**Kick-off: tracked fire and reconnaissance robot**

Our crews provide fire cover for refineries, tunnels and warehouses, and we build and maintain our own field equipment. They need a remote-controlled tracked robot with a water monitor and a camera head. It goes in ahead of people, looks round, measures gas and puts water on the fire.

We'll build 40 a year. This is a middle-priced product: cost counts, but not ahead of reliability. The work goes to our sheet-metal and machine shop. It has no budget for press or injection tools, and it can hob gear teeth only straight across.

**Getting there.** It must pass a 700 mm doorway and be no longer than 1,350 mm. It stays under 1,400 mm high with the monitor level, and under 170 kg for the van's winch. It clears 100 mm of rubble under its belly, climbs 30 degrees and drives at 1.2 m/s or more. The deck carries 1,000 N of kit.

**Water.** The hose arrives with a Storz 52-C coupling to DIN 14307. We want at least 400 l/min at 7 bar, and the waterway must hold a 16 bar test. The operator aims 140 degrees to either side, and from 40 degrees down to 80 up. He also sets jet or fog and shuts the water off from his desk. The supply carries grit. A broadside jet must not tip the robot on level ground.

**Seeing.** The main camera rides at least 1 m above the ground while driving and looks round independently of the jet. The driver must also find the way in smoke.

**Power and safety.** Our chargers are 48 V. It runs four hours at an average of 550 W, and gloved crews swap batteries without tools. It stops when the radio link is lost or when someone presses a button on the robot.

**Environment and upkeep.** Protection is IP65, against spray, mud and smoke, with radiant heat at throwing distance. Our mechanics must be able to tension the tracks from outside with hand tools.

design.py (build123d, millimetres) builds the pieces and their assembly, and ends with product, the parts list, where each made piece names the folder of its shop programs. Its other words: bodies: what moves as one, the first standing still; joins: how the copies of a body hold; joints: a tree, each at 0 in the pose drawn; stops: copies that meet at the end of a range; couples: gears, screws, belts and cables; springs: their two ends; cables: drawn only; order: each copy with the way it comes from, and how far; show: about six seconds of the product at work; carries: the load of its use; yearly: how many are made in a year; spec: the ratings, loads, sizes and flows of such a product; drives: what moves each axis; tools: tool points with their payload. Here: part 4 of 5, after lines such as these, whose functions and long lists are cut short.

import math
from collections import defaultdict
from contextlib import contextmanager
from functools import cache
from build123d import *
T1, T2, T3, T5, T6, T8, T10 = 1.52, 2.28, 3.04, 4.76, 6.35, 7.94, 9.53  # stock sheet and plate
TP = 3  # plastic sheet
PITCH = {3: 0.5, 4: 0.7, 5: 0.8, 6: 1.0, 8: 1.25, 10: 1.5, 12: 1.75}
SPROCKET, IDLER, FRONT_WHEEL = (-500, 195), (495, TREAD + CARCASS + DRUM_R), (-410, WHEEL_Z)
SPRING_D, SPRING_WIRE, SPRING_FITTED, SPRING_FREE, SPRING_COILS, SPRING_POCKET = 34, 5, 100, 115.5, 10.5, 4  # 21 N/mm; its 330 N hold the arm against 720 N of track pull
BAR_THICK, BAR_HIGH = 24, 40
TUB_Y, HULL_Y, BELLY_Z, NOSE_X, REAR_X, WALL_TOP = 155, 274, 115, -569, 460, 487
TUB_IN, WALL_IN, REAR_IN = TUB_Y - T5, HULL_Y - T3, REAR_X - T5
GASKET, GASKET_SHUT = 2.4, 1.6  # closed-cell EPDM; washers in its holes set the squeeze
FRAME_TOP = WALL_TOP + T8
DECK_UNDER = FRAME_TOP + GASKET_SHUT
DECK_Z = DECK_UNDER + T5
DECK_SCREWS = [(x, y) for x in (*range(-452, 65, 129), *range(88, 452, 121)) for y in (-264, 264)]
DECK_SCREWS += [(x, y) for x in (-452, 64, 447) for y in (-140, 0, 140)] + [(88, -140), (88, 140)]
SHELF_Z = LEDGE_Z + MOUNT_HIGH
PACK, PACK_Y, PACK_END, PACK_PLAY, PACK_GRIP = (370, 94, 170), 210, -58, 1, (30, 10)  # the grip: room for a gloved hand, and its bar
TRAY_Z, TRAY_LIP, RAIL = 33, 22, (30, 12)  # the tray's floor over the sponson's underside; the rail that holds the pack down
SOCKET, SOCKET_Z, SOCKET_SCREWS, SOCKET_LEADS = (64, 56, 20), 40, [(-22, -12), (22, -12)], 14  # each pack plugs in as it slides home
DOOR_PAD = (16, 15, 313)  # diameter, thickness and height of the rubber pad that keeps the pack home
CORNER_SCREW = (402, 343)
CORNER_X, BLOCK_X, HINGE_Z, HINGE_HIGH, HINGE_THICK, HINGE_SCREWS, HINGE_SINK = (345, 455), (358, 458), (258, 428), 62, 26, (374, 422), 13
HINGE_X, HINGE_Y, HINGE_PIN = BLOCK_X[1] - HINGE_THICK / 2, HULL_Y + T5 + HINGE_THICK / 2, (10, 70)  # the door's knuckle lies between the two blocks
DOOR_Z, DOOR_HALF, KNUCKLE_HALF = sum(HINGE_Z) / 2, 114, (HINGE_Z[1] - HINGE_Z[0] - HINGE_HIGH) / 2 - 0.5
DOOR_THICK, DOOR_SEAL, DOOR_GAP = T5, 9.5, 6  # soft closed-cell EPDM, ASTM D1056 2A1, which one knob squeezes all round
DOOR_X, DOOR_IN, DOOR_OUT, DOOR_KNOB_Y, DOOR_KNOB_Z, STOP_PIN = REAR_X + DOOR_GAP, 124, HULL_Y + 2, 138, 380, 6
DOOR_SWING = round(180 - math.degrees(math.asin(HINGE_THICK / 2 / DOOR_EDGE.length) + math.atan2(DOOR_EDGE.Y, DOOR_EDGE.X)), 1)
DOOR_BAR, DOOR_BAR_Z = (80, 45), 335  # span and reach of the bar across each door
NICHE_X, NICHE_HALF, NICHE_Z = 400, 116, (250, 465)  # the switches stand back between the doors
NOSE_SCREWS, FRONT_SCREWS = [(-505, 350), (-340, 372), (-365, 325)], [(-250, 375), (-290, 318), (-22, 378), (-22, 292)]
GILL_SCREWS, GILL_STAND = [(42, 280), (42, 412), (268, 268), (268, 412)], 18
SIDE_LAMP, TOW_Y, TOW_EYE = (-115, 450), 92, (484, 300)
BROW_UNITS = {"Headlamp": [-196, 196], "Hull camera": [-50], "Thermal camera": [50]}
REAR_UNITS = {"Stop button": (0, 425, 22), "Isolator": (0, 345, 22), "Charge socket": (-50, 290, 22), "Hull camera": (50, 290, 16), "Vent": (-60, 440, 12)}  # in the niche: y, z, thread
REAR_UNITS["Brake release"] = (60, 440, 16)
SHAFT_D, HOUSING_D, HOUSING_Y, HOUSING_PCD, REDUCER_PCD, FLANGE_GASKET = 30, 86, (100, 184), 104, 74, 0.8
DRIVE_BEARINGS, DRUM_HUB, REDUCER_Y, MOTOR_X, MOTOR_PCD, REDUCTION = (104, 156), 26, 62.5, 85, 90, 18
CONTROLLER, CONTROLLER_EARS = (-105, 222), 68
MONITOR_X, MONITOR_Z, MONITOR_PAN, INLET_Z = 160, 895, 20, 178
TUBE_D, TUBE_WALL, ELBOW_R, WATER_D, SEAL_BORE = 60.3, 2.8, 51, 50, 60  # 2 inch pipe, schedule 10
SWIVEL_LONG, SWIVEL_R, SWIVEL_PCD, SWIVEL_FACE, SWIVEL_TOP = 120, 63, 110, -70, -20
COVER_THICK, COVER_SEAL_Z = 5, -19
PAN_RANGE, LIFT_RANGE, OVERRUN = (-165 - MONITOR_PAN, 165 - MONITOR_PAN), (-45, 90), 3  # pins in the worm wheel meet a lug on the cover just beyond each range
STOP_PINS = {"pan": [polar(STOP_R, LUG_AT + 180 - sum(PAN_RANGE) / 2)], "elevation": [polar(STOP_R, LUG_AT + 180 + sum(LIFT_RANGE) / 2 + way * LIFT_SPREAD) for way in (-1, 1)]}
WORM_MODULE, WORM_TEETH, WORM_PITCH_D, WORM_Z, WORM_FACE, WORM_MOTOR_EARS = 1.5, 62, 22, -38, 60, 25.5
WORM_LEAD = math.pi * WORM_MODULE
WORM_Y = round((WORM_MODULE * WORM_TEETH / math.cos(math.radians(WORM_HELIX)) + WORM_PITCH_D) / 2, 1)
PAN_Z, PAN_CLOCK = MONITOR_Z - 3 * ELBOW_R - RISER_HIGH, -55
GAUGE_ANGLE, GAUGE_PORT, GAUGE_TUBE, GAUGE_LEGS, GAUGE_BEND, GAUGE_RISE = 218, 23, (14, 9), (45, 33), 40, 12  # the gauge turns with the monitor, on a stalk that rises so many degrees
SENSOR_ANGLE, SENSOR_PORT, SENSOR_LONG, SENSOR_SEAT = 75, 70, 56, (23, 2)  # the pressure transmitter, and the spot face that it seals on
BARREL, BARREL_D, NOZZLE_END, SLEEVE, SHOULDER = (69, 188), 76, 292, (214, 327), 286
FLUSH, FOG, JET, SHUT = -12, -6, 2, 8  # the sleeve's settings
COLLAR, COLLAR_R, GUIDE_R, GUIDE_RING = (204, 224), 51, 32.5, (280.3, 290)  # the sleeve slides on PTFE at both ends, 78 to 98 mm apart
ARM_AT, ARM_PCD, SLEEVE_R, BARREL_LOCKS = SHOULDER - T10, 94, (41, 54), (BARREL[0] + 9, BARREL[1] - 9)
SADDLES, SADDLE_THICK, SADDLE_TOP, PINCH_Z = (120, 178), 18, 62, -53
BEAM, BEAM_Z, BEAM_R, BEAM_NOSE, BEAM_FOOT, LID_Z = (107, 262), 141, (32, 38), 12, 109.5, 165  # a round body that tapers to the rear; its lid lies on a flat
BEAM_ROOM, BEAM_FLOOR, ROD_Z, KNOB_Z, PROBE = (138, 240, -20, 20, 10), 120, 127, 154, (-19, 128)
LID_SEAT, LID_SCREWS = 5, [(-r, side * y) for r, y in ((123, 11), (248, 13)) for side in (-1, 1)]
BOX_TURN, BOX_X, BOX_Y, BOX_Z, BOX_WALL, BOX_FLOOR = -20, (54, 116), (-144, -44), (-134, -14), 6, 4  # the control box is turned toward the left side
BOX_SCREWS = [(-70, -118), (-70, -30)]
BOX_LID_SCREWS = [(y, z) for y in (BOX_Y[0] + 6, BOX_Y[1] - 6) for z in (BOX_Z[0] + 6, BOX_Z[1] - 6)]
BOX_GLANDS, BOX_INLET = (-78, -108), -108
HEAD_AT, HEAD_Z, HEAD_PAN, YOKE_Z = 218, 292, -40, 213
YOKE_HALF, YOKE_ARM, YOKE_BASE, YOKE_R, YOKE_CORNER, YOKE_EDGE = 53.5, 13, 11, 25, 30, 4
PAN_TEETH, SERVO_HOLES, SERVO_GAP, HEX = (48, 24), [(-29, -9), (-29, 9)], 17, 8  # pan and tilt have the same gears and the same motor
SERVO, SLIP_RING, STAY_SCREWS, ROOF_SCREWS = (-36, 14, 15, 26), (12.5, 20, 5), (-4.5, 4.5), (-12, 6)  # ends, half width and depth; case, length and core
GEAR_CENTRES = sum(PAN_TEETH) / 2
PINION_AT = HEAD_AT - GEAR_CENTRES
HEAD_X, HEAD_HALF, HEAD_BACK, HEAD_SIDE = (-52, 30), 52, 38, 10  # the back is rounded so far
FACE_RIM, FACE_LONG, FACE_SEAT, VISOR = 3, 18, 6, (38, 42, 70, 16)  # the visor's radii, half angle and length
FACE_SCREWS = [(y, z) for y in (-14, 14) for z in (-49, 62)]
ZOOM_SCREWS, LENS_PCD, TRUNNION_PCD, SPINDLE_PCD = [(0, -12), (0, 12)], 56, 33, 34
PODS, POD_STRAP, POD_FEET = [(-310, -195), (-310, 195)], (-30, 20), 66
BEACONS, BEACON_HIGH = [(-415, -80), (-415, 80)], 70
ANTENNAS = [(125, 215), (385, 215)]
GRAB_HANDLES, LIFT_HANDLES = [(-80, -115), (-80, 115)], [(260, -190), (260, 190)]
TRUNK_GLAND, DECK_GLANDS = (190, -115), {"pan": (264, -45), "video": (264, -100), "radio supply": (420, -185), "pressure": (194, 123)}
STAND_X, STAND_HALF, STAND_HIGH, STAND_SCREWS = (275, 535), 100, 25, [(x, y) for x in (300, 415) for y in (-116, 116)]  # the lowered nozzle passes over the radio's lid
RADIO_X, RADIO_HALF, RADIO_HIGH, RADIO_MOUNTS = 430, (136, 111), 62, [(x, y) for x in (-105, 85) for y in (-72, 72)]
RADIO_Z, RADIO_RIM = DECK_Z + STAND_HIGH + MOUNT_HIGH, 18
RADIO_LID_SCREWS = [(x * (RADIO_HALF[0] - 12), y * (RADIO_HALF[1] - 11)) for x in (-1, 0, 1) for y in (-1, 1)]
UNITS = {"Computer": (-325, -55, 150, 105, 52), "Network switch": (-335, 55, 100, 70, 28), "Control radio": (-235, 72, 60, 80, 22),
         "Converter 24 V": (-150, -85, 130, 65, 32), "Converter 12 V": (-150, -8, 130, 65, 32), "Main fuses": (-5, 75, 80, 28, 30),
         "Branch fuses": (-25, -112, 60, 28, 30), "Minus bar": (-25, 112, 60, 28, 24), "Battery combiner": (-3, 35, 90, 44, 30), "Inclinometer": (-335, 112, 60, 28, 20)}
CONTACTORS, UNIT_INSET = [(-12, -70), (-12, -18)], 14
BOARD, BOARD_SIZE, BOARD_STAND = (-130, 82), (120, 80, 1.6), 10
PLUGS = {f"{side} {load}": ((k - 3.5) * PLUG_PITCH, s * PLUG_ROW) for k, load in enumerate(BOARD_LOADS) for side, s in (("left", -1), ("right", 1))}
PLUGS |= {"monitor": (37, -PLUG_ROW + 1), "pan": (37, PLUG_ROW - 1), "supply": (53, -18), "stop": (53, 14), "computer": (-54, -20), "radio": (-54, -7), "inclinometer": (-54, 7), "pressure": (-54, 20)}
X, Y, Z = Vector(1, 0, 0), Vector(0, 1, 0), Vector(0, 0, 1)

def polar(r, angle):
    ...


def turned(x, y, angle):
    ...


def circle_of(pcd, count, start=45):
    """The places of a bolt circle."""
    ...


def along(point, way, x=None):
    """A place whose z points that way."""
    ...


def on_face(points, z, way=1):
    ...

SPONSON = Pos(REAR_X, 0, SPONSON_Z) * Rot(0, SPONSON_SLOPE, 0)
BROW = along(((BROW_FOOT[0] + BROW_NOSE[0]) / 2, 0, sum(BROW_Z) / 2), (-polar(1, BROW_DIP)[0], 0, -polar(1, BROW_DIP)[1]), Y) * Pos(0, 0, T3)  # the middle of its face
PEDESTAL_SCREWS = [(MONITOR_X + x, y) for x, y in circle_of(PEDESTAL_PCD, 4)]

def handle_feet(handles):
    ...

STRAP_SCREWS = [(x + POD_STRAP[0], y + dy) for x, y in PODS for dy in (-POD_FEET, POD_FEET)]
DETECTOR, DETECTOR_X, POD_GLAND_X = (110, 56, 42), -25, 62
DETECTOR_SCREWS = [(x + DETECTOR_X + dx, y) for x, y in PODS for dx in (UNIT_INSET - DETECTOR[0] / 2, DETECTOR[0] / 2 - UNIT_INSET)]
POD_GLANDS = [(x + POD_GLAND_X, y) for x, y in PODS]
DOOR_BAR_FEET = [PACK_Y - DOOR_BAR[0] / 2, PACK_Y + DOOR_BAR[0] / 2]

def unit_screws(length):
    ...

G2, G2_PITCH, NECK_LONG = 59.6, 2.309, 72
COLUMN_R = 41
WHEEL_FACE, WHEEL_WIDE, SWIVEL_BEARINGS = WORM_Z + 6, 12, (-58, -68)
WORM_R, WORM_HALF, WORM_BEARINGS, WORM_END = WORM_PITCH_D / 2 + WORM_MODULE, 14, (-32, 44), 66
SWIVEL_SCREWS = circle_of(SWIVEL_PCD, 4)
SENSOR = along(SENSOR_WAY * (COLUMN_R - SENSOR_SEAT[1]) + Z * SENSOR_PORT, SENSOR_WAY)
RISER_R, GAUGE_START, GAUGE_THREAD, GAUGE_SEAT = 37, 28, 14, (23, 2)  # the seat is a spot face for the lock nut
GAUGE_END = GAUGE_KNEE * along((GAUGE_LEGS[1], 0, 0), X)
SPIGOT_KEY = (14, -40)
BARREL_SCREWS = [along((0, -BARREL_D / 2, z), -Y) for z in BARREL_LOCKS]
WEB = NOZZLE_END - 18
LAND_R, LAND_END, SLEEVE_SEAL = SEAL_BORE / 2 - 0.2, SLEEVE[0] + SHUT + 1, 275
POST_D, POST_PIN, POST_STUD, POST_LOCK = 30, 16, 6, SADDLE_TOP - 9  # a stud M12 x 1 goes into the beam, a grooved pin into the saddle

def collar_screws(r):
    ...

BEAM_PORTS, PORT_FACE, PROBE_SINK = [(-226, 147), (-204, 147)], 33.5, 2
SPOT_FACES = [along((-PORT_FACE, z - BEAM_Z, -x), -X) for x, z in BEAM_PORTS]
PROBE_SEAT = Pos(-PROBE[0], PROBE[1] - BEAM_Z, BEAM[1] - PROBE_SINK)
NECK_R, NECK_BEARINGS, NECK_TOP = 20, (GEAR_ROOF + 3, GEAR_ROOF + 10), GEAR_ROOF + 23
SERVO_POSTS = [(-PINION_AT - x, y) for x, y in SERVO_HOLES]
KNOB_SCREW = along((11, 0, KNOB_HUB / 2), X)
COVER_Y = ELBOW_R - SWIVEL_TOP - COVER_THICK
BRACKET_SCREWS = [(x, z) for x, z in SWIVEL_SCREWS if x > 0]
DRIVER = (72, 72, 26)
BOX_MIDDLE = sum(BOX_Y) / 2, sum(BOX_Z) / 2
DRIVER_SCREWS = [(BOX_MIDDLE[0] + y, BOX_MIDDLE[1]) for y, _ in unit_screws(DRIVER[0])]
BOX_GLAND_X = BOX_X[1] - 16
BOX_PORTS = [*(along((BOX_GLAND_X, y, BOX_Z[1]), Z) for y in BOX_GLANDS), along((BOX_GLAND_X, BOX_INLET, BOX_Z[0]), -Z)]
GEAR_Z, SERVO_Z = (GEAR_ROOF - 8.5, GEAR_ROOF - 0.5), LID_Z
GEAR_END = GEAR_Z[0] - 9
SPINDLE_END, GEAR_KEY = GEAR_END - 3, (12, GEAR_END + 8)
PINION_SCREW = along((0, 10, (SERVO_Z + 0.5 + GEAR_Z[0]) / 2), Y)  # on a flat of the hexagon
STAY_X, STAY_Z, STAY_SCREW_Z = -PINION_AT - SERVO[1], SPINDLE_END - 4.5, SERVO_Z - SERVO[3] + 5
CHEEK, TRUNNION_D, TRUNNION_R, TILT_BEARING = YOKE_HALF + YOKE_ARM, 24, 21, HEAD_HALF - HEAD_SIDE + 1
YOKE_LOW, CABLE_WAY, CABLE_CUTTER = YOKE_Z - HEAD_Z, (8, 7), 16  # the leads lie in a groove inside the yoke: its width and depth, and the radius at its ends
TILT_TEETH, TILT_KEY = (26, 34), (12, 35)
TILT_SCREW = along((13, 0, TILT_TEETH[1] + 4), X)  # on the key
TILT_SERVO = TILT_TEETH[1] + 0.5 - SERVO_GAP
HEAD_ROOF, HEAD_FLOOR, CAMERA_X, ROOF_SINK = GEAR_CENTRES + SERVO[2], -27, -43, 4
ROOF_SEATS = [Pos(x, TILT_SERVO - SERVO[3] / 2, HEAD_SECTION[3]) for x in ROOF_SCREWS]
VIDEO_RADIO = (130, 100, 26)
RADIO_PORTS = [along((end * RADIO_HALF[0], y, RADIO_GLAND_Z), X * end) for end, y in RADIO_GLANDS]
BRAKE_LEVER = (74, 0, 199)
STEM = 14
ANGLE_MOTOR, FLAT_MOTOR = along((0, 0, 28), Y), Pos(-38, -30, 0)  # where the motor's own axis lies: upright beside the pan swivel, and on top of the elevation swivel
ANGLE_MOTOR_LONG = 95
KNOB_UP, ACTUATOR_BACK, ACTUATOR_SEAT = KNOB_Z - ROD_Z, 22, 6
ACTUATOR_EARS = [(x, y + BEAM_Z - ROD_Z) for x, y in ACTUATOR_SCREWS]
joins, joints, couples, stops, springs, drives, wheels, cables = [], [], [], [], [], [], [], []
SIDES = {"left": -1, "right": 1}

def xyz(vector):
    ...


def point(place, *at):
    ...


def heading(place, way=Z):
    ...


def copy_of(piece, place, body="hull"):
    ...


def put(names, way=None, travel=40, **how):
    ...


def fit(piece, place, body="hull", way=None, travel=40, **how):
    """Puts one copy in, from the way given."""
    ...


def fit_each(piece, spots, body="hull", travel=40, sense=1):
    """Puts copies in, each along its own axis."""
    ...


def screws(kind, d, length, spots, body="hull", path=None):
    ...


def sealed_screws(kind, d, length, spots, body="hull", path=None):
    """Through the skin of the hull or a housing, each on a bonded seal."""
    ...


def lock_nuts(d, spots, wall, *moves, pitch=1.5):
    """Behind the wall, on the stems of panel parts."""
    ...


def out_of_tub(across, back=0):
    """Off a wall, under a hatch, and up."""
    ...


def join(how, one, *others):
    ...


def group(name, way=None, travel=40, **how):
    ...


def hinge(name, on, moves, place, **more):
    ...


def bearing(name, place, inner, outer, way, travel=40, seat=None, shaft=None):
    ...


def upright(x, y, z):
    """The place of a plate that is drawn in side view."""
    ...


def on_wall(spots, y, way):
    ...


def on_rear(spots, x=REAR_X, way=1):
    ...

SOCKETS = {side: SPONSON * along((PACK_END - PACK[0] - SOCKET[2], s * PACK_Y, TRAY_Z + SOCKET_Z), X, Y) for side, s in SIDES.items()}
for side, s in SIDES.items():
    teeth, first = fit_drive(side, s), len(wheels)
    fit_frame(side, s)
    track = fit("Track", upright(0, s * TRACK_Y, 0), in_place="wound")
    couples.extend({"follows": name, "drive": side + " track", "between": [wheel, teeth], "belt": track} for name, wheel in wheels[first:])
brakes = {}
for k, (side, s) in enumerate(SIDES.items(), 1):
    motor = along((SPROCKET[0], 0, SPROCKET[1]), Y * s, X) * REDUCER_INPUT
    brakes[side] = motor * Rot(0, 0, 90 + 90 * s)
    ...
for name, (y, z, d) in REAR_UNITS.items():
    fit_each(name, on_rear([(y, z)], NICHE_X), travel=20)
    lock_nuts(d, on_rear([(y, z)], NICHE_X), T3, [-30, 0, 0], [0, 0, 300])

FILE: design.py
# Side panels, batteries and doors
for side, s in SIDES.items():
    out, door = Y * s, side + " door"
    fit_each("Side lamp", on_wall([SIDE_LAMP], s * HULL_Y, s), travel=20)
    lock_nuts(12, on_wall([SIDE_LAMP], s * HULL_Y, s), T3, *out_of_tub(-40 * s), pitch=1)
    put([copy_of(name, upright(0, s * (HULL_Y + T3 / 2), 0)) for name in ("Nose panel", "Front panel")], out)
    screws("Button", 5, 10, on_wall(NOSE_SCREWS + FRONT_SCREWS, s * (HULL_Y + T3), s))
    fit(side.capitalize() + " gill panel", Pos(), way=out)
    screws("Button", 5, 10, on_wall(GILL_SCREWS, s * (WALL_IN + GILL_STAND + T2), s))
    fit("Corner plate", upright(0, s * (HULL_Y + T5 / 2), 0), way=out)
    screws("Button", 8, 16, on_wall([CORNER_SCREW], s * (HULL_Y + T5), s))
    knuckles = [Pos(HINGE_X, s * HINGE_Y, z) * Rot(90 + 90 * s, 0, 0) for z in HINGE_Z]
    blocks = put([copy_of("Hinge block", place) for place in knuckles], out)
    screws("Cap", 6, 30, on_wall([(x, z) for x in HINGE_SCREWS for z in HINGE_Z], s * (HINGE_Y + HINGE_THICK / 2 - HINGE_SINK), s))
    fit("Battery socket", SOCKETS[side], way=heading(SOCKETS[side]), travel=480)
    screws("Cap", 4, 12, [SOCKETS[side] * spot for spot in on_face(SOCKET_SCREWS, -T5, -1)], path=[xyz(heading(SOCKETS[side]) * -20), [0, 0, 300]])
    fit("Battery", SPONSON * Pos(PACK_END, s * PACK_Y, TRAY_Z), way=heading(SPONSON, X), travel=480)
    knob = on_rear([(s * DOOR_KNOB_Y, DOOR_KNOB_Z)], DOOR_X + DOOR_THICK)[0]
    with group(door, X, 60):
        leaf = fit(side.capitalize() + " battery door", Pos(HINGE_X, s * HINGE_Y, DOOR_Z), door)
        fit_each("Door bar", on_rear([(s * PACK_Y, DOOR_BAR_Z)], DOOR_X + DOOR_THICK), door)
        sealed_screws("Button", 6, 16, on_rear([(s * y, DOOR_BAR_Z) for y in DOOR_BAR_FEET], DOOR_X, -1), door)
        join("glue", leaf, fit("Door seal", along((DOOR_X - DOOR_SEAL / 2, 0, 0), X * s, Y * s), door, -X))
        join("glue", leaf, *fit_each("Door pad", on_rear([(s * PACK_Y, DOOR_PAD[2])], DOOR_X), door, 15, -1))
    for block, z, way in zip(blocks, HINGE_Z, (1, -1)):
        join("press", block, fit("Hinge pin", along((HINGE_X, s * HINGE_Y, z - way * HINGE_HIGH / 2), Z * way), "hull", Z * way, 72))
    ferrule, stud = put([copy_of("Knob ferrule", knob, door), copy_of("Door knob", knob, door + " knob")], X, 20, turn={"at": xyz(knob.position), "axis": xyz(X), "angle": 90})
    join("press", leaf, ferrule)
    hinge(door + " knob", door, door + " knob", knob, holds_by=[stud, ferrule])
    hinge(door, "hull", door, along((HINGE_X, s * HINGE_Y, DOOR_Z), Z * s), range=[0, DOOR_SWING], after={door + " knob": 90}, holds_by="hand")
    stops.append({"joint": door, "at": DOOR_SWING, "between": [leaf, blocks[0]]})

# The deck and what stands on it
RADIO = Pos(RADIO_X, 0, RADIO_Z)
fit("Deck gasket", Pos(0, 0, FRAME_TOP - (GASKET - GASKET_SHUT) / 2), way=Z)
fit_each("Washer M6", on_face(DECK_SCREWS, FRAME_TOP), travel=5)
fit_each("Washer M8", on_face(PEDESTAL_SCREWS, FRAME_TOP), travel=5)
with group("rear deck", Z, 60):
    join("press", fit("Rear deck", Pos(0, 0, DECK_UNDER)), *fit_each("Clinch nut M6", on_face(STAND_SCREWS, DECK_UNDER, -1), travel=10))
    fit_each("Lifting handle", on_face(LIFT_HANDLES, DECK_Z))
    sealed_screws("Cap", 6, 16, on_face(handle_feet(LIFT_HANDLES), DECK_UNDER, -1))
    fit_each("Antenna", on_face(ANTENNAS, DECK_Z), travel=20)
    lock_nuts(12, on_face(ANTENNAS, DECK_Z), T5)
with group("front deck", Z, 60):
    deck = fit("Front deck", Pos(0, 0, DECK_UNDER))
    fit_each("Grab handle", on_face(GRAB_HANDLES, DECK_Z))
    sealed_screws("Cap", 6, 16, on_face(handle_feet(GRAB_HANDLES), DECK_UNDER, -1))
    fit_each("Gas detector", on_face([(x + DETECTOR_X, y) for x, y in PODS], DECK_Z))
    sealed_screws("Button", 4, 12, on_face(DETECTOR_SCREWS, DECK_UNDER, -1))
    for spot in on_face(BEACONS, DECK_Z):
        put([copy_of("Beacon base", spot), copy_of("Beacon lens", spot)], Z, 20)
    lock_nuts(16, on_face(BEACONS, DECK_Z), T5)
screws("Button", 6, 16, on_face(DECK_SCREWS, DECK_Z))
fit_each("Gland M12", on_face([*POD_GLANDS, *DECK_GLANDS.values()], DECK_Z), travel=12)
fit_each("Gland M16", on_face([TRUNK_GLAND], DECK_Z), travel=12)
fit_each("Pod", on_face(PODS, DECK_Z), travel=60)
fit_each("Pod strap", on_face([(x + POD_STRAP[0], y) for x, y in PODS], DECK_Z), travel=110)
screws("Button", 5, 8, on_face(STRAP_SCREWS, DECK_Z + T2))
RADIO_FEET = [(RADIO_X + x, y) for x, y in RADIO_MOUNTS]
with group("radio stand", Z):
    join("press", fit("Radio stand", Pos(0, 0, DECK_Z)), *fit_each("Clinch nut M6", on_face(RADIO_FEET, DECK_Z + STAND_HIGH - T2, -1), travel=10))
screws("Button", 6, 12, on_face(STAND_SCREWS, DECK_Z + T2))
fit_each("Rubber mount", on_face(RADIO_FEET, DECK_Z + STAND_HIGH), travel=12)
with group("radio box", Z):
    tray = fit("Radio box", RADIO)
    for spot in on_face(RADIO_LID_SCREWS, RADIO_HIGH - T1, -1):
        join("press", tray, fit("Clinch nut M4", RADIO * spot, path=[[0, 0, -10], [0, -spot.position.Y / 2, 0], [0, 0, 60]]))
    fit("Video radio", RADIO * Pos(0, 0, T1), way=Z, travel=70)
    screws("Button", 4, 8, [RADIO * spot for spot in on_face(unit_screws(VIDEO_RADIO[0]), 0, -1)])
    for port in RADIO_PORTS:
        fit_each("Gland M12", [RADIO * port], travel=12)
        lock_nuts(12, [RADIO * port], T1, [0, 0, 70])
fit_each("Washer M6", on_face(RADIO_FEET, RADIO_Z + T1), travel=70)
screws("Button", 6, 10, on_face(RADIO_FEET, RADIO_Z + T1 + GASKET_SHUT))
fit("Radio lid", RADIO * Pos(0, 0, RADIO_HIGH), way=Z)
screws("Button", 4, 8, [RADIO * spot for spot in on_face(RADIO_LID_SCREWS, RADIO_HIGH + TP)])

# The monitor
FOOT = Pos(MONITOR_X, 0, DECK_Z)
MONITOR = Pos(MONITOR_X, 0, MONITOR_Z) * Rot(0, 0, MONITOR_PAN)
PAN_SWIVEL = Pos(MONITOR_X, 0, PAN_Z) * Rot(0, 0, PAN_CLOCK)
LIFT_SWIVEL = MONITOR * along((0, ELBOW_R, 0), -Y, Z)
BORE_LINE = MONITOR * along((0, 0, 0), -X, -Y)
COLLAR_PORT, BOX = Pos(MONITOR_X, 0, PAN_Z) * Rot(0, 0, MONITOR_PAN + GAUGE_ANGLE), MONITOR * Rot(0, 0, BOX_TURN)
AHEAD = heading(BORE_LINE)
WORM_LINE = along((0, WORM_Y, WORM_Z), X)


def fit_swivel(name, place, fixed, moving, spigot):
    """Builds a swivel onto its spigot, from the tail."""
    back, worm_line, worm_body = -heading(place), place * WORM_LINE, name + " worm"
    fit("O-ring 70x1.5", place * Pos(0, 0, COVER_SEAL_Z), moving, back, 80)
    fit("Swivel cover", place * Pos(0, 0, SWIVEL_TOP), fixed, back, 80)
    fit("Key 6x6x14", place * Pos(29, 0, SPIGOT_KEY[1]), moving, heading(place, X), 8)
    with group(name + " wheel", back, 62):
        wheel = fit("Worm wheel", place, moving)
        join("press", wheel, *fit_each("Stop pin", [place * spot for spot in on_face(STOP_PINS[name], WHEEL_FACE - 10)], moving, 12))
    with group(name + " housing", back, 75):
        housing = fit("Swivel housing", place, fixed)
        far, _ = bearing("Worm bearing", worm_line * Pos(0, 0, WORM_BEARINGS[0]), worm_body, fixed, heading(worm_line), 95, housing)
    for z in SWIVEL_BEARINGS:
        bearing("Swivel bearing", place * Pos(0, 0, z), moving, fixed, back, 45, housing)
    join("snap", spigot, fit("Circlip 65", place * Pos(0, 0, -70.5), moving, back, 25))
    fit("O-ring 55x3", place * Pos(0, 0, -83), moving, back, 12)
    worm = fit("Worm", worm_line, worm_body, heading(worm_line), 95, lead=WORM_LEAD, at=xyz(worm_line.position))
    bearing("Worm bearing", worm_line * Pos(0, 0, WORM_BEARINGS[1]), worm_body, fixed, heading(worm_line), 25, housing, worm)
    join("press", worm, far)
    motor = worm_line * Pos(0, 0, WORM_FACE)
    unit = name.capitalize() + " motor "
    case, _, output = put([copy_of(unit + "case", motor, fixed), copy_of(unit + "encoder", motor, fixed), copy_of(unit + "output", motor, worm_body)], heading(motor), 20)
    screws("Cap", 4, 12, [motor * Pos(x, 0, 4) for x in (-WORM_MOTOR_EARS, WORM_MOTOR_EARS)], fixed)
    hinge(worm_body, fixed, worm_body, worm_line)
    couples.append({"follows": worm_body, "drive": name, "ratio": WORM_TEETH * (1 if name == "pan" else -1), "between": [worm, wheel]})
    drives.append({"joint": name, "by": [case, output], "rated": 29, "peak": 50, "speed": 15})  # 2 N m x 62 x 0.24, at a friction of 0.2; the worm locks itself


with group("pedestal", Z):
    fit("Pedestal", FOOT)
    fit("O-ring 55x3", FOOT * Pos(0, 0, -23), way=-Z, travel=12)
screws("Cap", 8, 30, on_face(PEDESTAL_SCREWS, DECK_Z + 12))
fit_each("Pressure transmitter", [FOOT * SENSOR], travel=20)
with group("turret", Z):
    spigot = fit("Spigot", PAN_SWIVEL, "turret")  # butt welds (TIG)
    join("weld", spigot, last := fit("Riser", COLLAR_PORT, "turret", Z, 10))
    for piece, place in (("Elbow", along((0, 0, -3 * ELBOW_R), Z, Y)), ("Loop tube", along((0, ELBOW_R, -2 * ELBOW_R), Y)), ("Return bend", along((0, ELBOW_R + SWIVEL_LONG, -2 * ELBOW_R), Y, Z))):
        join("weld", last, last := fit(piece, MONITOR * place, "turret", heading(MONITOR * place), 10))
    join("weld", last, fit("Swivel flange", LIFT_SWIVEL, "turret", heading(LIFT_SWIVEL), 10))
    fit_swivel("pan", PAN_SWIVEL, "hull", "turret", spigot)
for spot in SWIVEL_SCREWS:
    screws("Cap", 6, 65, [PAN_SWIVEL * Pos(*spot, SWIVEL_TOP + COVER_THICK)], path=[[0, 0, 67], xyz(heading(PAN_SWIVEL, turned(*spot, 30)).normalized() * 300)])
STALK = COLLAR_PORT * Pos(0, 0, GAUGE_PORT)
with group("stalk", heading(STALK, X), 15):  # in thread sealant; the nut locks it where it points
    fit("Gauge pipe", STALK, "turret")
    fit_each("Panel nut M14x1", [STALK * along((RISER_R - GAUGE_SEAT[1], 0, 0), X)], "turret", 15, -1)
fit_each("Pressure gauge", [STALK * GAUGE_END], "turret", 15)
with group("barrel elbow", heading(LIFT_SWIVEL), 30):
    spigot = fit("Spigot", LIFT_SWIVEL, "barrel")
    elbow = fit("Elbow", MONITOR * along((0, ELBOW_R, 0), -Y, -X), "barrel", heading(LIFT_SWIVEL), 10)
    join("weld", elbow, spigot, fit("Nipple", BORE_LINE, "barrel", AHEAD, 10))
    fit_swivel("elevation", LIFT_SWIVEL, "turret", "barrel", spigot)
with group("box bracket", heading(MONITOR, X), 80):
    join("press", fit("Box bracket", MONITOR, "turret"), *fit_each("Clinch nut M6", [BOX * spot for spot in on_rear(BOX_SCREWS, BOX_X[0] - T5, -1)], "turret", 10))
screws("Cap", 6, 65, [MONITOR * along((x, COVER_Y, z), -Y) for x, z in SWIVEL_SCREWS if x < 0], "turret")
screws("Cap", 6, 70, [MONITOR * along((x, COVER_Y - T5, z), -Y) for x, z in BRACKET_SCREWS], "turret")
hinge("pan", "hull", "turret", PAN_SWIVEL, range=list(PAN_RANGE))
hinge("elevation", "turret", "barrel", MONITOR * along((0, 0, 0), Y), range=list(LIFT_RANGE))
with group("control box", heading(BOX, X)):
    fit("Control box", BOX, "turret")
    fit("Monitor driver", BOX * on_rear([BOX_MIDDLE], BOX_X[0] + BOX_FLOOR)[0], "turret", heading(BOX, X), 60)
    sealed_screws("Button", 4, 10, [BOX * spot for spot in on_rear(DRIVER_SCREWS, BOX_X[0], -1)], "turret")
    fit_each("Gland M16", [BOX * port for port in BOX_PORTS], "turret", 12)
sealed_screws("Button", 6, 16, [BOX * spot for spot in on_rear(BOX_SCREWS, BOX_X[0] + BOX_FLOOR)], "turret")
fit_each("Box O-ring", [BOX * on_rear([(0, 0)], BOX_X[1])[0]], "turret", 5)
fit("Control box lid", BOX * on_rear([(0, 0)], BOX_X[1])[0], "turret", heading(BOX, X))
screws("Button", 4, 10, [BOX * spot for spot in on_rear(BOX_LID_SCREWS, BOX_X[1] + T3)], "turret")
fit("O-ring 55x3", BORE_LINE * Pos(0, 0, BARREL[0] + 28), "barrel", AHEAD, 12)
barrel = fit("Barrel", BORE_LINE, "barrel", AHEAD)
for r in SADDLES:
    join("clamp", barrel, fit("Saddle", BORE_LINE * Pos(0, 0, r), "barrel", AHEAD, 100))
with group("nozzle", AHEAD):
    fit("Nozzle body", BORE_LINE, "barrel")
    fit("O-ring 55x3", BORE_LINE * Pos(0, 0, BARREL[1] - 28), "barrel", -AHEAD, 12)
    fit("O-ring 55x3", BORE_LINE * Pos(0, 0, SLEEVE_SEAL), "barrel", AHEAD, 22)
    fit("Guide ring", BORE_LINE * Pos(0, 0, GUIDE_RING[0] + 0.1), "barrel", AHEAD, 14)
    with group("sleeve", AHEAD, 95):
        sleeve = fit("Nozzle sleeve", BORE_LINE, "sleeve")
        fit("Sleeve arm", BORE_LINE * Pos(0, 0, ARM_AT), "sleeve", -AHEAD, 80)
        screws("Cap", 5, 20, [BORE_LINE * spot for spot in on_face(circle_of(ARM_PCD, 4), ARM_AT, -1)], "sleeve")
        fit("Guide collar", BORE_LINE, "sleeve", -AHEAD, 15)
        screws("Button", 4, 16, [BORE_LINE * spot for spot in collar_screws(COLLAR_R)], "sleeve")
    baffle = fit("Baffle", BORE_LINE, "barrel", AHEAD, 65)
screws("Set", 5, 6, [BORE_LINE * spot for spot in BARREL_SCREWS], "barrel", [[0, 0, -45], xyz(AHEAD * 400)])
screws("Cap", 6, 35, [BORE_LINE * along((18, PINCH_Z, r), X) for r in SADDLES], "barrel")
BEAM_LINE = BORE_LINE * Pos(0, BEAM_Z, 0)
with group("beam", Z):
    join("press", fit("Head beam", BEAM_LINE, "barrel"), *fit_each("Rod seal", [MONITOR * along((5 - BEAM[1], 0, ROD_Z), -X)], "barrel", 8))
    fit_each("Saddle post", [MONITOR * Pos(-r, 0, 0) for r in SADDLES], "barrel", 10, -1)
screws("Set", 5, 12, [BORE_LINE * along((17, POST_LOCK, r), X) for r in SADDLES], "barrel")
ACTUATOR = MONITOR * along((-BEAM[0], 0, ROD_Z), X)
KNOB = ACTUATOR * Pos(0, KNOB_UP, ACTUATOR_BACK)
actuator = put([copy_of("Actuator case", ACTUATOR, "barrel"), copy_of("Actuator rod", ACTUATOR, "sleeve"), copy_of("Actuator shaft", KNOB, "knob")], -AHEAD, 180)
screws("Cap", 4, 16, [ACTUATOR * spot for spot in on_face(ACTUATOR_EARS, ACTUATOR_SEAT)], "barrel")
fit("Override knob", KNOB * Pos(0, 0, 0.5), "knob", -AHEAD, 25)
screws("Set", 4, 8, [KNOB * Pos(0, 0, 0.5) * KNOB_SCREW], "knob")
hinge("override", "barrel", "knob", KNOB, holds_by=[actuator[2], actuator[0]])
screws("Cap", 6, 20, [BORE_LINE * Pos(0, ROD_Z, SHOULDER)], "sleeve")
joints.append({"name": "nozzle", "type": "slide", "on": "barrel", "moves": "sleeve", "at": xyz(point(BORE_LINE, 0, 0, ARM_AT)), "axis": xyz(AHEAD), "range": [FLUSH, SHUT]})
stops += [{"joint": "nozzle", "at": SHUT, "between": [sleeve, baffle]}, {"joint": "nozzle", "at": FLUSH, "between": [actuator[1], actuator[0]]}]
drives.append({"joint": "nozzle", "by": actuator[:2], "rated": 600, "peak": 900, "speed": 2})  # 150 N for the O-ring; with the arm's offset 240 N at a friction of 0.1, 340 N at 0.15
fit("Temperature probe", BEAM_LINE * PROBE_SEAT, "barrel", AHEAD, 20)
fit_each("Gland M12", [BEAM_LINE * spot for spot in SPOT_FACES], "barrel", 12)

# The camera head
NECK = MONITOR * Pos(-HEAD_AT, 0, 0)
HEAD = NECK * Pos(0, 0, HEAD_Z) * Rot(0, 0, HEAD_PAN)
SPINDLE_LINE = NECK * Rot(0, 0, HEAD_PAN)
PINION = MONITOR * Pos(-PINION_AT, 0, 0) * Rot(0, 0, (180 - HEAD_PAN * PAN_TEETH[0]) / PAN_TEETH[1])
fit("Beam gasket", MONITOR * Pos(0, 0, LID_Z - FLANGE_GASKET - 0.1), "barrel", Z)
with group("neck", Z, 50):
    lid = fit("Beam lid", MONITOR, "barrel")
    for z in NECK_BEARINGS:
        bearing("Neck bearing", NECK * Pos(0, 0, z), "yoke", "barrel", Z, 30, lid)
    join("press", lid, fit("Neck seal", NECK * Pos(0, 0, NECK_TOP - 5), "barrel", Z, 10))
    spindle = fit("Head spindle", SPINDLE_LINE, "yoke", Z, 50)
    fit("Key 4x4x12", SPINDLE_LINE * Pos(7.8, 0, GEAR_KEY[1]), "yoke", heading(SPINDLE_LINE, X), 5)
    gear = fit("Pan gear", SPINDLE_LINE, "yoke", -Z, 25)
    join("snap", spindle, fit("Circlip 20", SPINDLE_LINE * Pos(0, 0, GEAR_END - 1.2), "yoke", -Z, 8))
    case, core = put([copy_of("Slip ring case", NECK * Pos(0, 0, SPINDLE_END), "yoke"), copy_of("Slip ring core", NECK * Pos(0, 0, SPINDLE_END), "barrel")], -Z, 25)
    join("glue", spindle, case)
    with group("pan motor", -Z, 25):
        servo = put([copy_of("Servo case", MONITOR * Pos(-PINION_AT, 0, SERVO_Z) * Rot(0, 0, 180), "barrel"), copy_of("Servo output", PINION * Pos(0, 0, SERVO_Z), "pinion")])
        pinion = fit("Pan pinion", PINION, "pinion", Z, 20)
        screws("Set", 4, 6, [PINION * PINION_SCREW], "pinion")
    screws("Cap", 3, 35, [MONITOR * spot for spot in on_face(SERVO_POSTS, SERVO_Z - SERVO[3], -1)], "barrel")
    with group("stay", -Z, 20):
        fit("Slip ring stay", MONITOR, "barrel")
        join("press", core, fit("Stay grommet", NECK * Pos(0, 0, STAY_Z), "barrel", Z, 8))
    screws("Button", 3, 6, [MONITOR * along((STAY_X - T2, y, STAY_SCREW_Z), -X) for y in STAY_SCREWS], "barrel")
screws("Cap", 4, 12, [MONITOR * spot for spot in on_face(LID_SCREWS, LID_Z + LID_SEAT)], "barrel")
hinge("head pan", "barrel", "yoke", NECK * Pos(0, 0, YOKE_Z), range=[-350 - HEAD_PAN, -10 - HEAD_PAN])
hinge("head pinion", "barrel", "pinion", PINION * Pos(0, 0, GEAR_Z[0]))
couples.append({"follows": "head pinion", "drive": "head pan", "ratio": -PAN_TEETH[0] / PAN_TEETH[1], "between": [pinion, gear]})
drives.append({"joint": "head pan", "by": servo, "rated": 3, "peak": 6, "speed": 45})  # 1.6 N m x 2 x 0.95
join("press", fit("Yoke", HEAD, "yoke", Z), *fit_each("Cable bush", [HEAD * Pos(0, 0, YOKE_LOW + 3)], "yoke", 120))
screws("Cap", 4, 12, [HEAD * spot for spot in on_face(circle_of(SPINDLE_PCD, 4), YOKE_LOW + YOKE_BASE - 5)], "yoke")
CHEEKS, SIGHT = [HEAD * along((0, 0, 0), Y * s, X) for s in (-1, 1)], heading(HEAD, X)
FACE, TILT_MOTOR = HEAD * on_rear([(0, 0)], HEAD_X[1])[0], CHEEKS[1] * Pos(0, -GEAR_CENTRES, TILT_SERVO)
TILT_PINION = TILT_MOTOR * Rot(0, 0, 180 / PAN_TEETH[1])
with group("head", Z, 100):
    shell = fit("Head body", HEAD, "head")
    for cheek in CHEEKS:
        bearing("Tilt bearing", cheek * Pos(0, 0, TILT_BEARING), "yoke", "head", heading(cheek), 12, shell)
        join("press", shell, *fit_each("Tilt seal", [cheek * Pos(0, 0, TILT_BEARING + 5)], "head", 8))
    with group("tilt motor", SIGHT, 70):
        servo = put([copy_of("Servo case", TILT_MOTOR, "head"), copy_of("Servo output", TILT_PINION, "tilt pinion")])
        pinion = fit("Pan pinion", TILT_PINION * Pos(0, 0, -SERVO_Z), "tilt pinion", heading(TILT_MOTOR), 20)
        screws("Set", 4, 6, [TILT_PINION * Pos(0, 0, -SERVO_Z) * PINION_SCREW], "tilt pinion")
    sealed_screws("Cap", 3, 25, [HEAD * seat * Pos(0, 0, -ROOF_SINK) for seat in ROOF_SEATS], "head")
gear = fit("Tilt gear", CHEEKS[1], "yoke", path=[xyz(heading(CHEEKS[1]) * -3), [0, 0, -2.5], xyz(SIGHT * 70)])
with group("drive trunnion", heading(CHEEKS[1]), 45):
    fit("Drive trunnion", CHEEKS[1], "yoke")
    fit("Key 4x4x12", CHEEKS[1] * Pos(3.5, 0, TILT_KEY[1]), "yoke", SIGHT, 5)
with group("cable trunnion", heading(CHEEKS[0]), 30):
    join("press", fit("Cable trunnion", CHEEKS[0], "yoke"), *fit_each("Cable bush", [CHEEKS[0] * along((0, 0, TILT_BEARING), -Z)], "yoke", 12))
screws("Button", 4, 16, [cheek * spot for cheek in CHEEKS for spot in on_face(circle_of(TRUNNION_PCD, 4), CHEEK + 5)], "yoke")
screws("Set", 4, 5, [CHEEKS[1] * TILT_SCREW * Pos(0, 0, -0.5)], "yoke")
fit("Zoom camera", HEAD * on_rear([(0, 0)], CAMERA_X)[0], "head", SIGHT, 90)
sealed_screws("Button", 4, 16, [HEAD * spot for spot in on_rear(ZOOM_SCREWS, HEAD_X[0], -1)], "head")
fit_each("Head O-ring", [FACE], "head", 5)
fit("Head face", FACE, "head", SIGHT)
screws("Cap", 4, 12, [FACE * spot for spot in on_face(FACE_SCREWS, FACE_SEAT)], "head")
with group("window", SIGHT):
    fit("Lens ring", FACE * Pos(0, 0, FACE_LONG), "head")
    fit("Window", FACE * Pos(0, 0, FACE_LONG + 1.2), "head", -SIGHT, 10)
    fit("O-ring 41x1.5", FACE * Pos(0, 0, FACE_LONG + 0.6), "head", -SIGHT, 10)
screws("Button", 3, 12, [FACE * spot for spot in on_face(circle_of(LENS_PCD, 4), FACE_LONG + 7)], "head")
hinge("head tilt", "yoke", "head", CHEEKS[0], range=[-45, 90])
hinge("tilt pinion", "head", "tilt pinion", TILT_PINION * Pos(0, 0, SERVO_GAP - 4) * Rot(180, 0, 0))
couples.append({"follows": "tilt pinion", "drive": "head tilt", "ratio": PAN_TEETH[0] / PAN_TEETH[1], "between": [pinion, gear]})
drives.append({"joint": "head tilt", "by": servo, "rated": 3, "peak": 6, "speed": 30})  # 1.6 N m x 2 x 0.95


# ---------------------------------------------------------------- cables
# 48 V: two packs of 30 Ah, each from its socket to a fused input of the battery combiner. That precharges and switches a pack in only when it matches the other,
#   and keeps an empty socket dead. Then fuse 80 A, isolator, and one contactor for each motor controller (40 A, 60 A peak). Black leads return to the minus bar.
#   Each controller feeds its motor and reads its encoder. The charge socket has a 20 A fuse, and both converters lie behind the isolator on the branch fuses
#   (10 A and 5 A). All thinner leads hold both poles.
# 24 V, 15 A, from its converter to the controller board, where each branch has a fuse: headlamps (1 A, fuse 2 A), beacons (0.5 A, fuse 1 A), side lamps (0.25 A, fuse 1 A),
#   logic and sensors (0.5 A each), trunk (3 A, fuse 5 A) and stop loop (fuse 5 A). The stop button is in the feed of the contactors (0.35 A), the brakes (1 A) and the
#   pan motor's bridge (1.9 A, 3.5 A peak), and through a resistor of the monitor driver's stop input.
#   The trunk takes 24 V, that input and CAN to the monitor driver: elevation motor, nozzle actuator, head pan, head tilt, their encoders, and the probe.
# 12 V, 10 A, from its converter to computer, network switch, control radio and video radio. The switch powers the hull's cameras, the computer
#   the gas detectors, and the video radio the zoom camera (red lead). The yellow lead joins the video radio to the switch.
# CAN joins board, computer, inclinometer, motor controllers and monitor driver; the control radio talks to the board, which drops the contactors when it falls silent.
# Recoil: the board works it out from the pressure transmitter and the nozzle's opening, and the righting moment from the inclinometer. It stops pan, and closes the
#   nozzle as far as needed, before the jet's moment passes two thirds of that: broadside on level ground at 300 N, full flow at 7.3 bar; ahead, at 12 bar.
# Without power, the release knob in the niche lifts both brakes by Bowden cables, and the robot can be towed.
POWER, SIGNAL = "#e2661b rubber", "black rubber"


def at(place, *spot, body="hull", hangs=False):
    """A corner of a cable's way. Where it hangs free, it bends as widely as it can."""
    return body, point(place, *spot), hangs


def lead(d, finish, *corners):
    corners = [c if isinstance(c, tuple) and isinstance(c[0], str) else ("hull", Vector(c), False) for c in corners]
    legs = [b[1] - a[1] for a, b in zip(corners, corners[1:])]
    room = [leg.length * (0.9 if k in (0, len(legs) - 1) else 0.49) for k, leg in enumerate(legs)]
    through = [(*corners[0][:2], legs[0])]
    for k, (body, spot, hangs) in enumerate(corners[1:-1]):
        reach = min(*room[k:k + 2], math.inf if hangs else max(d, 3.2 * d * math.tan(math.radians(legs[k].get_angle(legs[k + 1])) / 2)))
        through += [(body, spot - legs[k].normalized() * reach, legs[k]), (body, spot + legs[k + 1].normalized() * reach, legs[k + 1])]
    through.append((*corners[-1][:2], legs[-1]))
    cables.append({"d": d, "finish": finish, "through": [[body, xyz(spot), xyz(way.normalized())] for body, spot, way in through]})


def socket(name, dx, lane):
    """Down into a unit's row of sockets from a lane's height."""
    x, y, *_, high = UNITS[name]
    return [(x + dx, y, lane), (x + dx, y, SHELF_Z + T3 + high)]


def plug(name, lane):
    x, y = (a + b for a, b in zip(BOARD, PLUGS[name]))
    return [(x, y, lane), (x, y, SHELF_Z + BOARD_STAND + BOARD_SIZE[2])]


def stud(k, end, lane):
    x, y = CONTACTORS[k]
    return [(x, y + 12 * end, lane), (x, y + 12 * end, SHELF_Z + T3 + 64)]


def behind(place, out, off=(0, 0)):
    """Out of the stem of a panel part."""
    return [point(place, *off, -STEM), point(place, *off, -STEM - out)]


def rear_unit(name, out, off=(0, 0)):
    return behind(on_rear([REAR_UNITS[name][:2]], NICHE_X)[0], out, off)


def up_gland(spot, low, high):
    return [(*spot, low), (*spot, high)]


GAP_Y = TUB_IN - 9  # between the electronics plate and the wall

for k, (side, s) in enumerate(SIDES.items()):
    for finish, y, unit, dx, lane in (POWER, -7 * s, "Battery combiner", -32 + 16 * k, 430), (SIGNAL, 7 * s, "Minus bar", 6 + 12 * k, 442):
        bend = point(SOCKETS[side], y, SOCKET_LEADS, -58)
        lead(12, finish, point(SOCKETS[side], y, SOCKET_LEADS, 0), bend, (bend.X, bend.Y, lane), *socket(unit, dx, lane))
    lead(12, SIGNAL, *socket("Minus bar", -18 + 12 * k, 416)[::-1], (-92, s * GAP_Y, 416), (-92, s * GAP_Y, CONTROLLER[1] + 45))
    lead(12, POWER, *rear_unit("Isolator", 60, (6 * s - 1, 3)), (260, 55 * s, 446), (110, 55 * s, 446), *stud(k, -s, 446))
    lead(12, POWER, *stud(k, s, 428)[::-1], (-68, s * GAP_Y, 428), (-68, s * GAP_Y, CONTROLLER[1] + 45))
    face, motor_x = CONTROLLER[0] - 58, SPROCKET[0] + MOTOR_X
    lead(10, POWER, (face, s * 130, 255), (motor_x + 70, s * 130, 255), (motor_x + 70, s * (REDUCER_Y + 29), SPROCKET[1] + 26))
    lead(5, SIGNAL, (face, s * 124, SPROCKET[1]), (motor_x + 219, s * 124, SPROCKET[1]), (motor_x + 219, s * (REDUCER_Y + 28), SPROCKET[1]))
    lead(5, SIGNAL, (motor_x + 188, s * (REDUCER_Y + 38), SPROCKET[1]), (motor_x + 188, s * (GAP_Y - 2), SPROCKET[1]), (motor_x + 188, s * (GAP_Y - 2), 392), *plug(side + " brake", 392))
    lever = point(brakes[side], *BRAKE_LEVER)
    lead(5, SIGNAL, lever, (-60, s * REDUCER_Y, lever.Z), (110, s * REDUCER_Y, lever.Z), (230, s * REDUCER_Y, 340), *rear_unit("Brake release", 70, (3 * s - 1, 0))[::-1])
    lead(5, SIGNAL, (-152, s * GAP_Y, CONTROLLER[1] + 45), (-152, s * GAP_Y, 384), *plug(side + " controller", 384))
    coil = CONTACTORS[k][0] - 28, CONTACTORS[k][1]
    lead(4, SIGNAL, (*coil, SHELF_Z + T3 + 10), (*coil, 372), *plug(side + " contactor", 372))
    lead(5, SIGNAL, *behind(BROW * Pos(BROW_UNITS["Headlamp"][k], 0, 0), 40), (-390, s * 200, 400), (-330, s * 120, 400), *plug(side + " headlamp", 400))
    lead(4, SIGNAL, *behind(on_wall([SIDE_LAMP], s * HULL_Y, s)[0], 25), (SIDE_LAMP[0], s * 170, 408), *plug(side + " side lamp", 408))
    lead(4, SIGNAL, *behind(Pos(*BEACONS[k], DECK_Z), 30), *plug(side + " beacon", 457))
    detector = (PODS[k][0] + DETECTOR_X + 40, PODS[k][1])
    lead(5, SIGNAL, (*detector, DECK_Z + DETECTOR[2]), (*detector, DECK_Z + 62), *up_gland(POD_GLANDS[k], DECK_Z + 62, 438), *socket("Computer", 44 + 14 * k, 438))
    lead(3, SIGNAL, *behind(Pos(*ANTENNAS[k], DECK_Z), 14 + 4 * k), (70, 174 + 5 * k, 470), (-60, 174, 444), *socket("Control radio", 8 + 12 * k, 444))
    lead(7, POWER, *socket("Branch fuses", -18 + 10 * k, 388 + 8 * k)[::-1], *socket(("Converter 24 V", "Converter 12 V")[k], 50, 388 + 8 * k))
lead(8, POWER, *stud(0, 1, 414)[::-1], *socket("Branch fuses", 18, 414))
lead(12, POWER, *socket("Battery combiner", 30, 402)[::-1], *socket("Main fuses", -20, 402))
lead(5, SIGNAL, *socket("Inclinometer", 16, 380)[::-1], *plug("inclinometer", 380))
lead(7, SIGNAL, *socket("Minus bar", 0, 404)[::-1], *socket("Branch fuses", 6, 404))
lead(12, POWER, *rear_unit("Isolator", 44, (5, -4)), (340, 84, 414), *socket("Main fuses", 27, 414))
lead(7, POWER, *rear_unit("Charge socket", 40), (330, 100, 392), (70, 100, 392), *socket("Main fuses", 10, 392))
lead(6, SIGNAL, *rear_unit("Stop button", 60), (230, 70, 462), *plug("stop", 462))
lead(7, POWER, *socket("Converter 24 V", 20, 388)[::-1], *plug("supply", 388))
for k, name in enumerate(("Computer", "Network switch", "Control radio")):
    lead(5, POWER, *socket("Converter 12 V", -50 + 12 * k, 396)[::-1], *socket(name, (28, 38, -20)[k], 396))
lead(5, SIGNAL, *socket("Computer", 10, 404)[::-1], *plug("computer", 404))
lead(4, SIGNAL, *socket("Control radio", -6, 368)[::-1], *plug("radio", 368))
lead(5, SIGNAL, *socket("Computer", -20, 398)[::-1], *socket("Network switch", 8, 398))
for k, name in enumerate(("Hull camera", "Thermal camera")):
    lead(5, SIGNAL, *behind(BROW * Pos(BROW_UNITS[name][0], 0, 0), 50), *socket("Network switch", -38 + 14 * k, 408))
lead(5, SIGNAL, *rear_unit("Hull camera", 50), (330, 122, 474), (100, 122, 474), *socket("Network switch", -8, 474))

# Through the deck to the radio box
VIDEO_PLUG, PLUG_LONG = along((610, -16, 520), (0, 3, 4)), 44
fit("Video plug", VIDEO_PLUG, way=X)
free = lambda *spot: at(Pos(), *spot, hangs=True)


def into_radio(k, out, dx):
    """In through a gland of the radio box, and down into the video radio."""
    port, top = RADIO * RADIO_PORTS[k], T1 + VIDEO_RADIO[2]
    return [point(port, 0, 0, out), point(port, 0, 0, -34), point(RADIO, dx, 40, top + 22), point(RADIO, dx, 0, top + 22), point(RADIO, dx, 0, top)]


lead(6, "#e8c61e rubber", *socket("Network switch", 22, 466)[::-1], (100, -60, 466), (200, -100, 466), *up_gland(DECK_GLANDS["video"], 466, 676), free(258, -172, 650), free(372, -165, 584),
     free(496, -200, 526), free(580, -170, 496), free(590, -60, 484), at(VIDEO_PLUG, 0, 0, -20), VIDEO_PLUG.position)  # above the left battery door
lead(5, "white rubber", point(VIDEO_PLUG, 0, 0, PLUG_LONG), point(VIDEO_PLUG, 0, 0, PLUG_LONG + 12), *into_radio(1, 44, 30))
lead(5, "#b9b6ac rubber", *socket("Converter 12 V", 20, 420)[::-1], (110, -90, 420), (300, -110, 420), (370, -160, 446), *up_gland(DECK_GLANDS["radio supply"], 452, 556), free(556, -150, RADIO_Z - 9), free(556, 90, RADIO_Z - 21),
     (610, 112, RADIO_Z - 5), *into_radio(2, 44, 52))

# The monitor and the head
turret = lambda *spot, hangs=False: at(MONITOR, *spot, body="turret", hangs=hangs)
on_barrel = lambda *spot, hangs=False: at(MONITOR, *spot, body="barrel", hangs=hangs)
in_yoke = lambda *spot: at(HEAD, *spot, body="yoke")
in_head = lambda *spot: at(HEAD, *spot, body="head")
in_box = lambda *spot, hangs=False: at(BOX, *spot, body="turret", hangs=hangs)
DRIVER_FACE, pan_motor = BOX_X[0] + BOX_FLOOR + DRIVER[2], point(PAN_SWIVEL * WORM_LINE * Pos(0, 0, WORM_FACE) * ANGLE_MOTOR, 0, 0, -ANGLE_MOTOR_LONG)
lead(6, SIGNAL, *plug("pan", 452)[::-1], (110, -70, 452), (200, -70, 452), *up_gland(DECK_GLANDS["pan"], 452, pan_motor.Z))
sensor_end = point(FOOT * SENSOR, 0, 0, SENSOR_LONG)
lead(5, SIGNAL, *plug("pressure", 426)[::-1], (-150, 134, 426), (110, 134, 426), *up_gland(DECK_GLANDS["pressure"], 426, sensor_end.Z), sensor_end)
# The trunk lies on the deck in a loop of 800 mm, which wraps round the pedestal under the gauge at either end of pan
lead(9, SIGNAL, *plug("monitor", 436)[::-1], (90, -115, 436), *up_gland(TRUNK_GLAND, 436, 570), free(100, -104, 540), free(4, -104, 510), free(4, -236, 510), free(150, -230, 540), in_box(BOX_GLAND_X - 30, BOX_INLET - 10, -270, hangs=True),
     in_box(BOX_GLAND_X, BOX_INLET, -200), in_box(BOX_GLAND_X, BOX_INLET, BOX_Z[0] + 34), in_box(DRIVER_FACE, BOX_MIDDLE[0] - 6, BOX_MIDDLE[1] - 6))
from_driver = lambda y: [in_box(DRIVER_FACE, y, BOX_MIDDLE[1]), in_box(BOX_GLAND_X, y, BOX_MIDDLE[1] + 22)]
lift_motor = lambda out: at(LIFT_SWIVEL * WORM_LINE * Pos(0, 0, WORM_FACE) * FLAT_MOTOR, -27 - out, 0, 24, body="turret")
lead(6, SIGNAL, *from_driver(BOX_GLANDS[0]), in_box(BOX_GLAND_X, BOX_GLANDS[0], 34), turret(92, -20, 34, hangs=True), turret(92, 110, 50, hangs=True), lift_motor(36), lift_motor(0))
(video_x, _), (port_x, port_z) = BEAM_PORTS
lead(6, SIGNAL, *from_driver(BOX_GLANDS[1]), in_box(BOX_GLAND_X, BOX_GLANDS[1], 60, hangs=True), turret(60, 30, 80, hangs=True), on_barrel(-70, 46, 92, hangs=True), on_barrel(-140, 48, 116),
     on_barrel(port_x + 36, 76, port_z - 14), on_barrel(port_x, 76, port_z), on_barrel(port_x, 13, port_z), on_barrel(STAY_X, 13, port_z))
lead(3, SIGNAL, on_barrel(STAY_X, -13, port_z + 6), on_barrel(STAY_X - 12, -13, port_z + 6), on_barrel(STAY_X - 12, -5, ROD_Z + 10))
lead(3, SIGNAL, on_barrel(STEM + PROBE_SINK - BEAM[1], *PROBE), on_barrel(-228, -15, PROBE[1]), on_barrel(STAY_X + 10, -15, PROBE[1]), on_barrel(STAY_X + 10, -12, SERVO_Z - SERVO[3]))
# Video and the tilt motor's lead end on both sides of the slip ring
CORE_Z = SPINDLE_END - 7
lead(2, SIGNAL, on_barrel(STAY_X, -13, port_z - 2), on_barrel(1 - HEAD_AT, -6, port_z - 2), on_barrel(1 - HEAD_AT, -1, CORE_Z))
# A bight beside the radio box pays out as the red lead wraps round the monitor
lead(3.5, "#b3262a rubber", *into_radio(0, 42, -40)[::-1], free(256, 150, 520), free(330, 156, 520), free(320, 156, 570), free(262, 156, 640), free(318, 140, 740), free(322, 60, 862),
     turret(112, -10, -14, hangs=True), turret(76, 44, 84, hangs=True), on_barrel(-84, 54, 110, hangs=True),
     on_barrel(-150, 58, port_z + 6), on_barrel(video_x + 36, 80, port_z + 8), on_barrel(video_x, 80, port_z), on_barrel(video_x, 6, port_z), on_barrel(-HEAD_AT - 2, 0, port_z - 2), on_barrel(-HEAD_AT - 1, 0, CORE_Z))


def to_the_head(off, y):
    """From the slip ring, along the yoke's groove and in through the left trunnion; a loose turn round the tilt axis takes up the head's swing."""
    floor, wall = YOKE_LOW + YOKE_BASE - CABLE_WAY[1] / 2, -YOKE_HALF - CABLE_WAY[1] / 2
    bend = [Vector(YOKE_CORNER - YOKE_HALF, YOKE_LOW + YOKE_BASE + YOKE_CORNER) + polar(YOKE_CORNER + 4.5, angle) for angle in (255, 225, 195)]
    way = [(0, SPINDLE_END + SLIP_RING[1] - HEAD_Z), (0, floor), *((spot.X, spot.Y) for spot in bend), (wall, 0), (y, 0)]
    turn = [polar(r, angle) for r, angle in ((14, -90), (20, -30), (22, 30), (22, 90), (21, 140))]
    return [in_yoke(off, *spot) for spot in way] + [at(HEAD, x, y, z, body="yoke" if k < 2 else "head", hangs=True) for k, (x, z) in enumerate(turn)]


lead(2.5, SIGNAL, *to_the_head(2, -33), in_head(-22, -30, 30), in_head(-16, -22, GEAR_CENTRES), in_head(-16, TILT_SERVO - SERVO[3], GEAR_CENTRES))
lead(2.5, "#b3262a rubber", *to_the_head(-2, -28), in_head(-22, -27, -6), in_head(-18, -19, -10))


# ---------------------------------------------------------------- the product
SHEET, BAR, STEEL, STAINLESS = "aluminium 5052-H32", "aluminium 6061-T6", "steel C45", "stainless steel 304"
RED, BLACK, DARK, PALE, BLUE, BRIGHT = "#a8141e paint", "#1b1c1f paint", "#26282c anodised aluminium", "#e6e8ec paint", "#1b8fd6 plastic", "aluminium"
MADE = {
    (SHEET, RED): ["Belly", "Tub side", "Mount pad", "Ledge", "Niche", "Niche cheek", "Tow bracket", "Glacis", "Brow", "Brow cheek", "Nose panel", "Front panel", "Left gill panel", "Right gill panel"],
    (SHEET, BLACK): ["Rear plate", "Left sponson", "Right sponson", "Battery tray", "Battery rail", "Socket bracket", "Backing plate", "Deck frame", "Front deck", "Rear deck", "Left battery door", "Right battery door",
                     "Track guard", "Radio stand", "Radio box", "Pod strap", "Box bracket"],
    (SHEET, PALE): ["Control box lid"],
    (SHEET, BRIGHT): ["Electronics plate", "Slip ring stay"],
    (BAR, RED): ["Outer frame plate", "Inner frame plate", "Bogie plate", "Arm plate", "Corner plate", "Hinge block", "Lifting handle", "Idler", "Head body", "Head face"],
    (BAR, DARK): ["Bogie hanger", "Road wheel", "Return roller", "Fork plate", "Short bar", "Long bar", "Frame spacer", "Bearing housing", "Inlet neck", "Pedestal", "Swivel housing", "Swivel cover", "Barrel", "Nozzle sleeve", "Sleeve arm",
                  "Saddle", "Head beam", "Beam lid", "Control box", "Head spindle", "Yoke", "Drive trunnion", "Cable trunnion", "Spigot", "Riser", "Swivel flange", "Loop tube", "Nipple"],
    (BAR, BRIGHT): ["Pipe flange", "Nozzle body", "Baffle", "Wheel spacer"],
    (BAR, "#5d6066 anodised aluminium"): ["Lens ring"],
    ("aluminium 6061-T4", BRIGHT): ["Feed pipe"],
    ("aluminium 7075-T6", BRIGHT): ["Frame pin", "Axle", "Saddle post"],
    ("stainless steel 303", "stainless steel"): ["Seal sleeve", "Guide sleeve", "End washer", "Pan pinion"],
    (STAINLESS, "stainless steel"): ["Arm spring"],
    (STAINLESS, BLACK): ["Grab handle", "Door bar", "Gauge pipe"],
    ("aluminium 7075-T6", "#8c141c anodised aluminium"): ["Sprocket drum"],
    ("alloy steel 42CrMo4", "blackened steel"): ["Drive shaft", "Worm"],
    ("phosphor bronze", "bronze"): ["Worm wheel"],
    ("brass C360", "brass"): ["Pan gear", "Tilt gear"],
    ("PTFE", "white plastic"): ["Guide collar", "Radio lid"],
    ("aluminium A356", "#1b8fd6 paint"): ["Pod"],
    (BAR, "#1b8fd6 anodised aluminium"): ["Override knob"],
    ("foam", "black rubber"): ["Deck gasket", "Door seal"],
    ("rubber NBR", "black rubber"): ["Flange gasket", "Pipe gasket", "Beam gasket"],
    ("FR4", "green"): ["Controller board"],
}
pieces = {name: {"folder": name.lower().replace(" ", "_"), "material": material, "finish": finish} for (material, finish), names in MADE.items() for name in names}


def thread(male, d, pitch, start, end):
    return {"male": male, "d": d, "pitch": pitch, "from": xyz(start), "to": xyz(end)}


def inserts(spots, d, depth):
    return [thread(False, d, PITCH[d], spot.position, point(spot, 0, 0, -depth)) for spot in spots]


def stem(d, length=STEM, pitch=1.5):
    return [thread(True, d, pitch, (0, 0, 0), (0, 0, -length))]


def buy(name, sold_as, grams=None, finish=None, material=None, threads=None, **more):
    given = {"grams": grams, "finish": finish, "material": material, "threads": threads}
    pieces[name] = {"bought": sold_as, **{key: value for key, value in given.items() if value}, **more}


def buy_unit(name, sold_as, grams, length, finish="#3a3d42 paint"):
    buy(name, sold_as, grams, finish, "aluminium", inserts(on_face(unit_screws(length), 0, -1), 4, 8))


PLUG_THREAD = lambda male, z, way: thread(male, 64, 2, (0, 0, z + way * 4 * male), (0, 0, z + way * 18))
pieces["Nipple"]["threads"] = [PLUG_THREAD(True, BARREL[0], 1)]
pieces["Barrel"]["threads"] = [PLUG_THREAD(False, BARREL[0], 1), PLUG_THREAD(False, BARREL[1], -1)]
pieces["Nozzle body"]["threads"] = [PLUG_THREAD(True, BARREL[1], -1), thread(False, 12, PITCH[12], (0, 0, NOZZLE_END), (0, 0, WEB))]
pieces["Inlet neck"]["threads"] = [thread(True, G2, G2_PITCH, (0, 0, NECK_LONG + 5), (0, 0, NECK_LONG + 22))]
pieces["Short bar"]["threads"] = [thread(False, 12, PITCH[12], (-BAR_THICK / 2, 0, 0), (BAR_THICK / 2 - SPRING_POCKET, 0, 0))]
pieces["Baffle"]["threads"] = [thread(True, 12, PITCH[12], (0, 0, WEB + 1), (0, 0, NOZZLE_END - 3))]
pieces["Pedestal"]["threads"] = [thread(False, 12, 1.5, SENSOR.position, point(SENSOR, 0, 0, SEAL_BORE / 2 + SENSOR_SEAT[1] - COLUMN_R))]
pieces["Riser"]["threads"] = [thread(False, GAUGE_TUBE[0], 1, (RISER_R - GAUGE_SEAT[1], 0, GAUGE_PORT), (GAUGE_START - 1, 0, GAUGE_PORT))]
pieces["Saddle post"]["threads"] = [thread(True, 12, 1, (0, 0, BEAM_FOOT + 1.5), (0, 0, BEAM_FOOT + POST_STUD))]
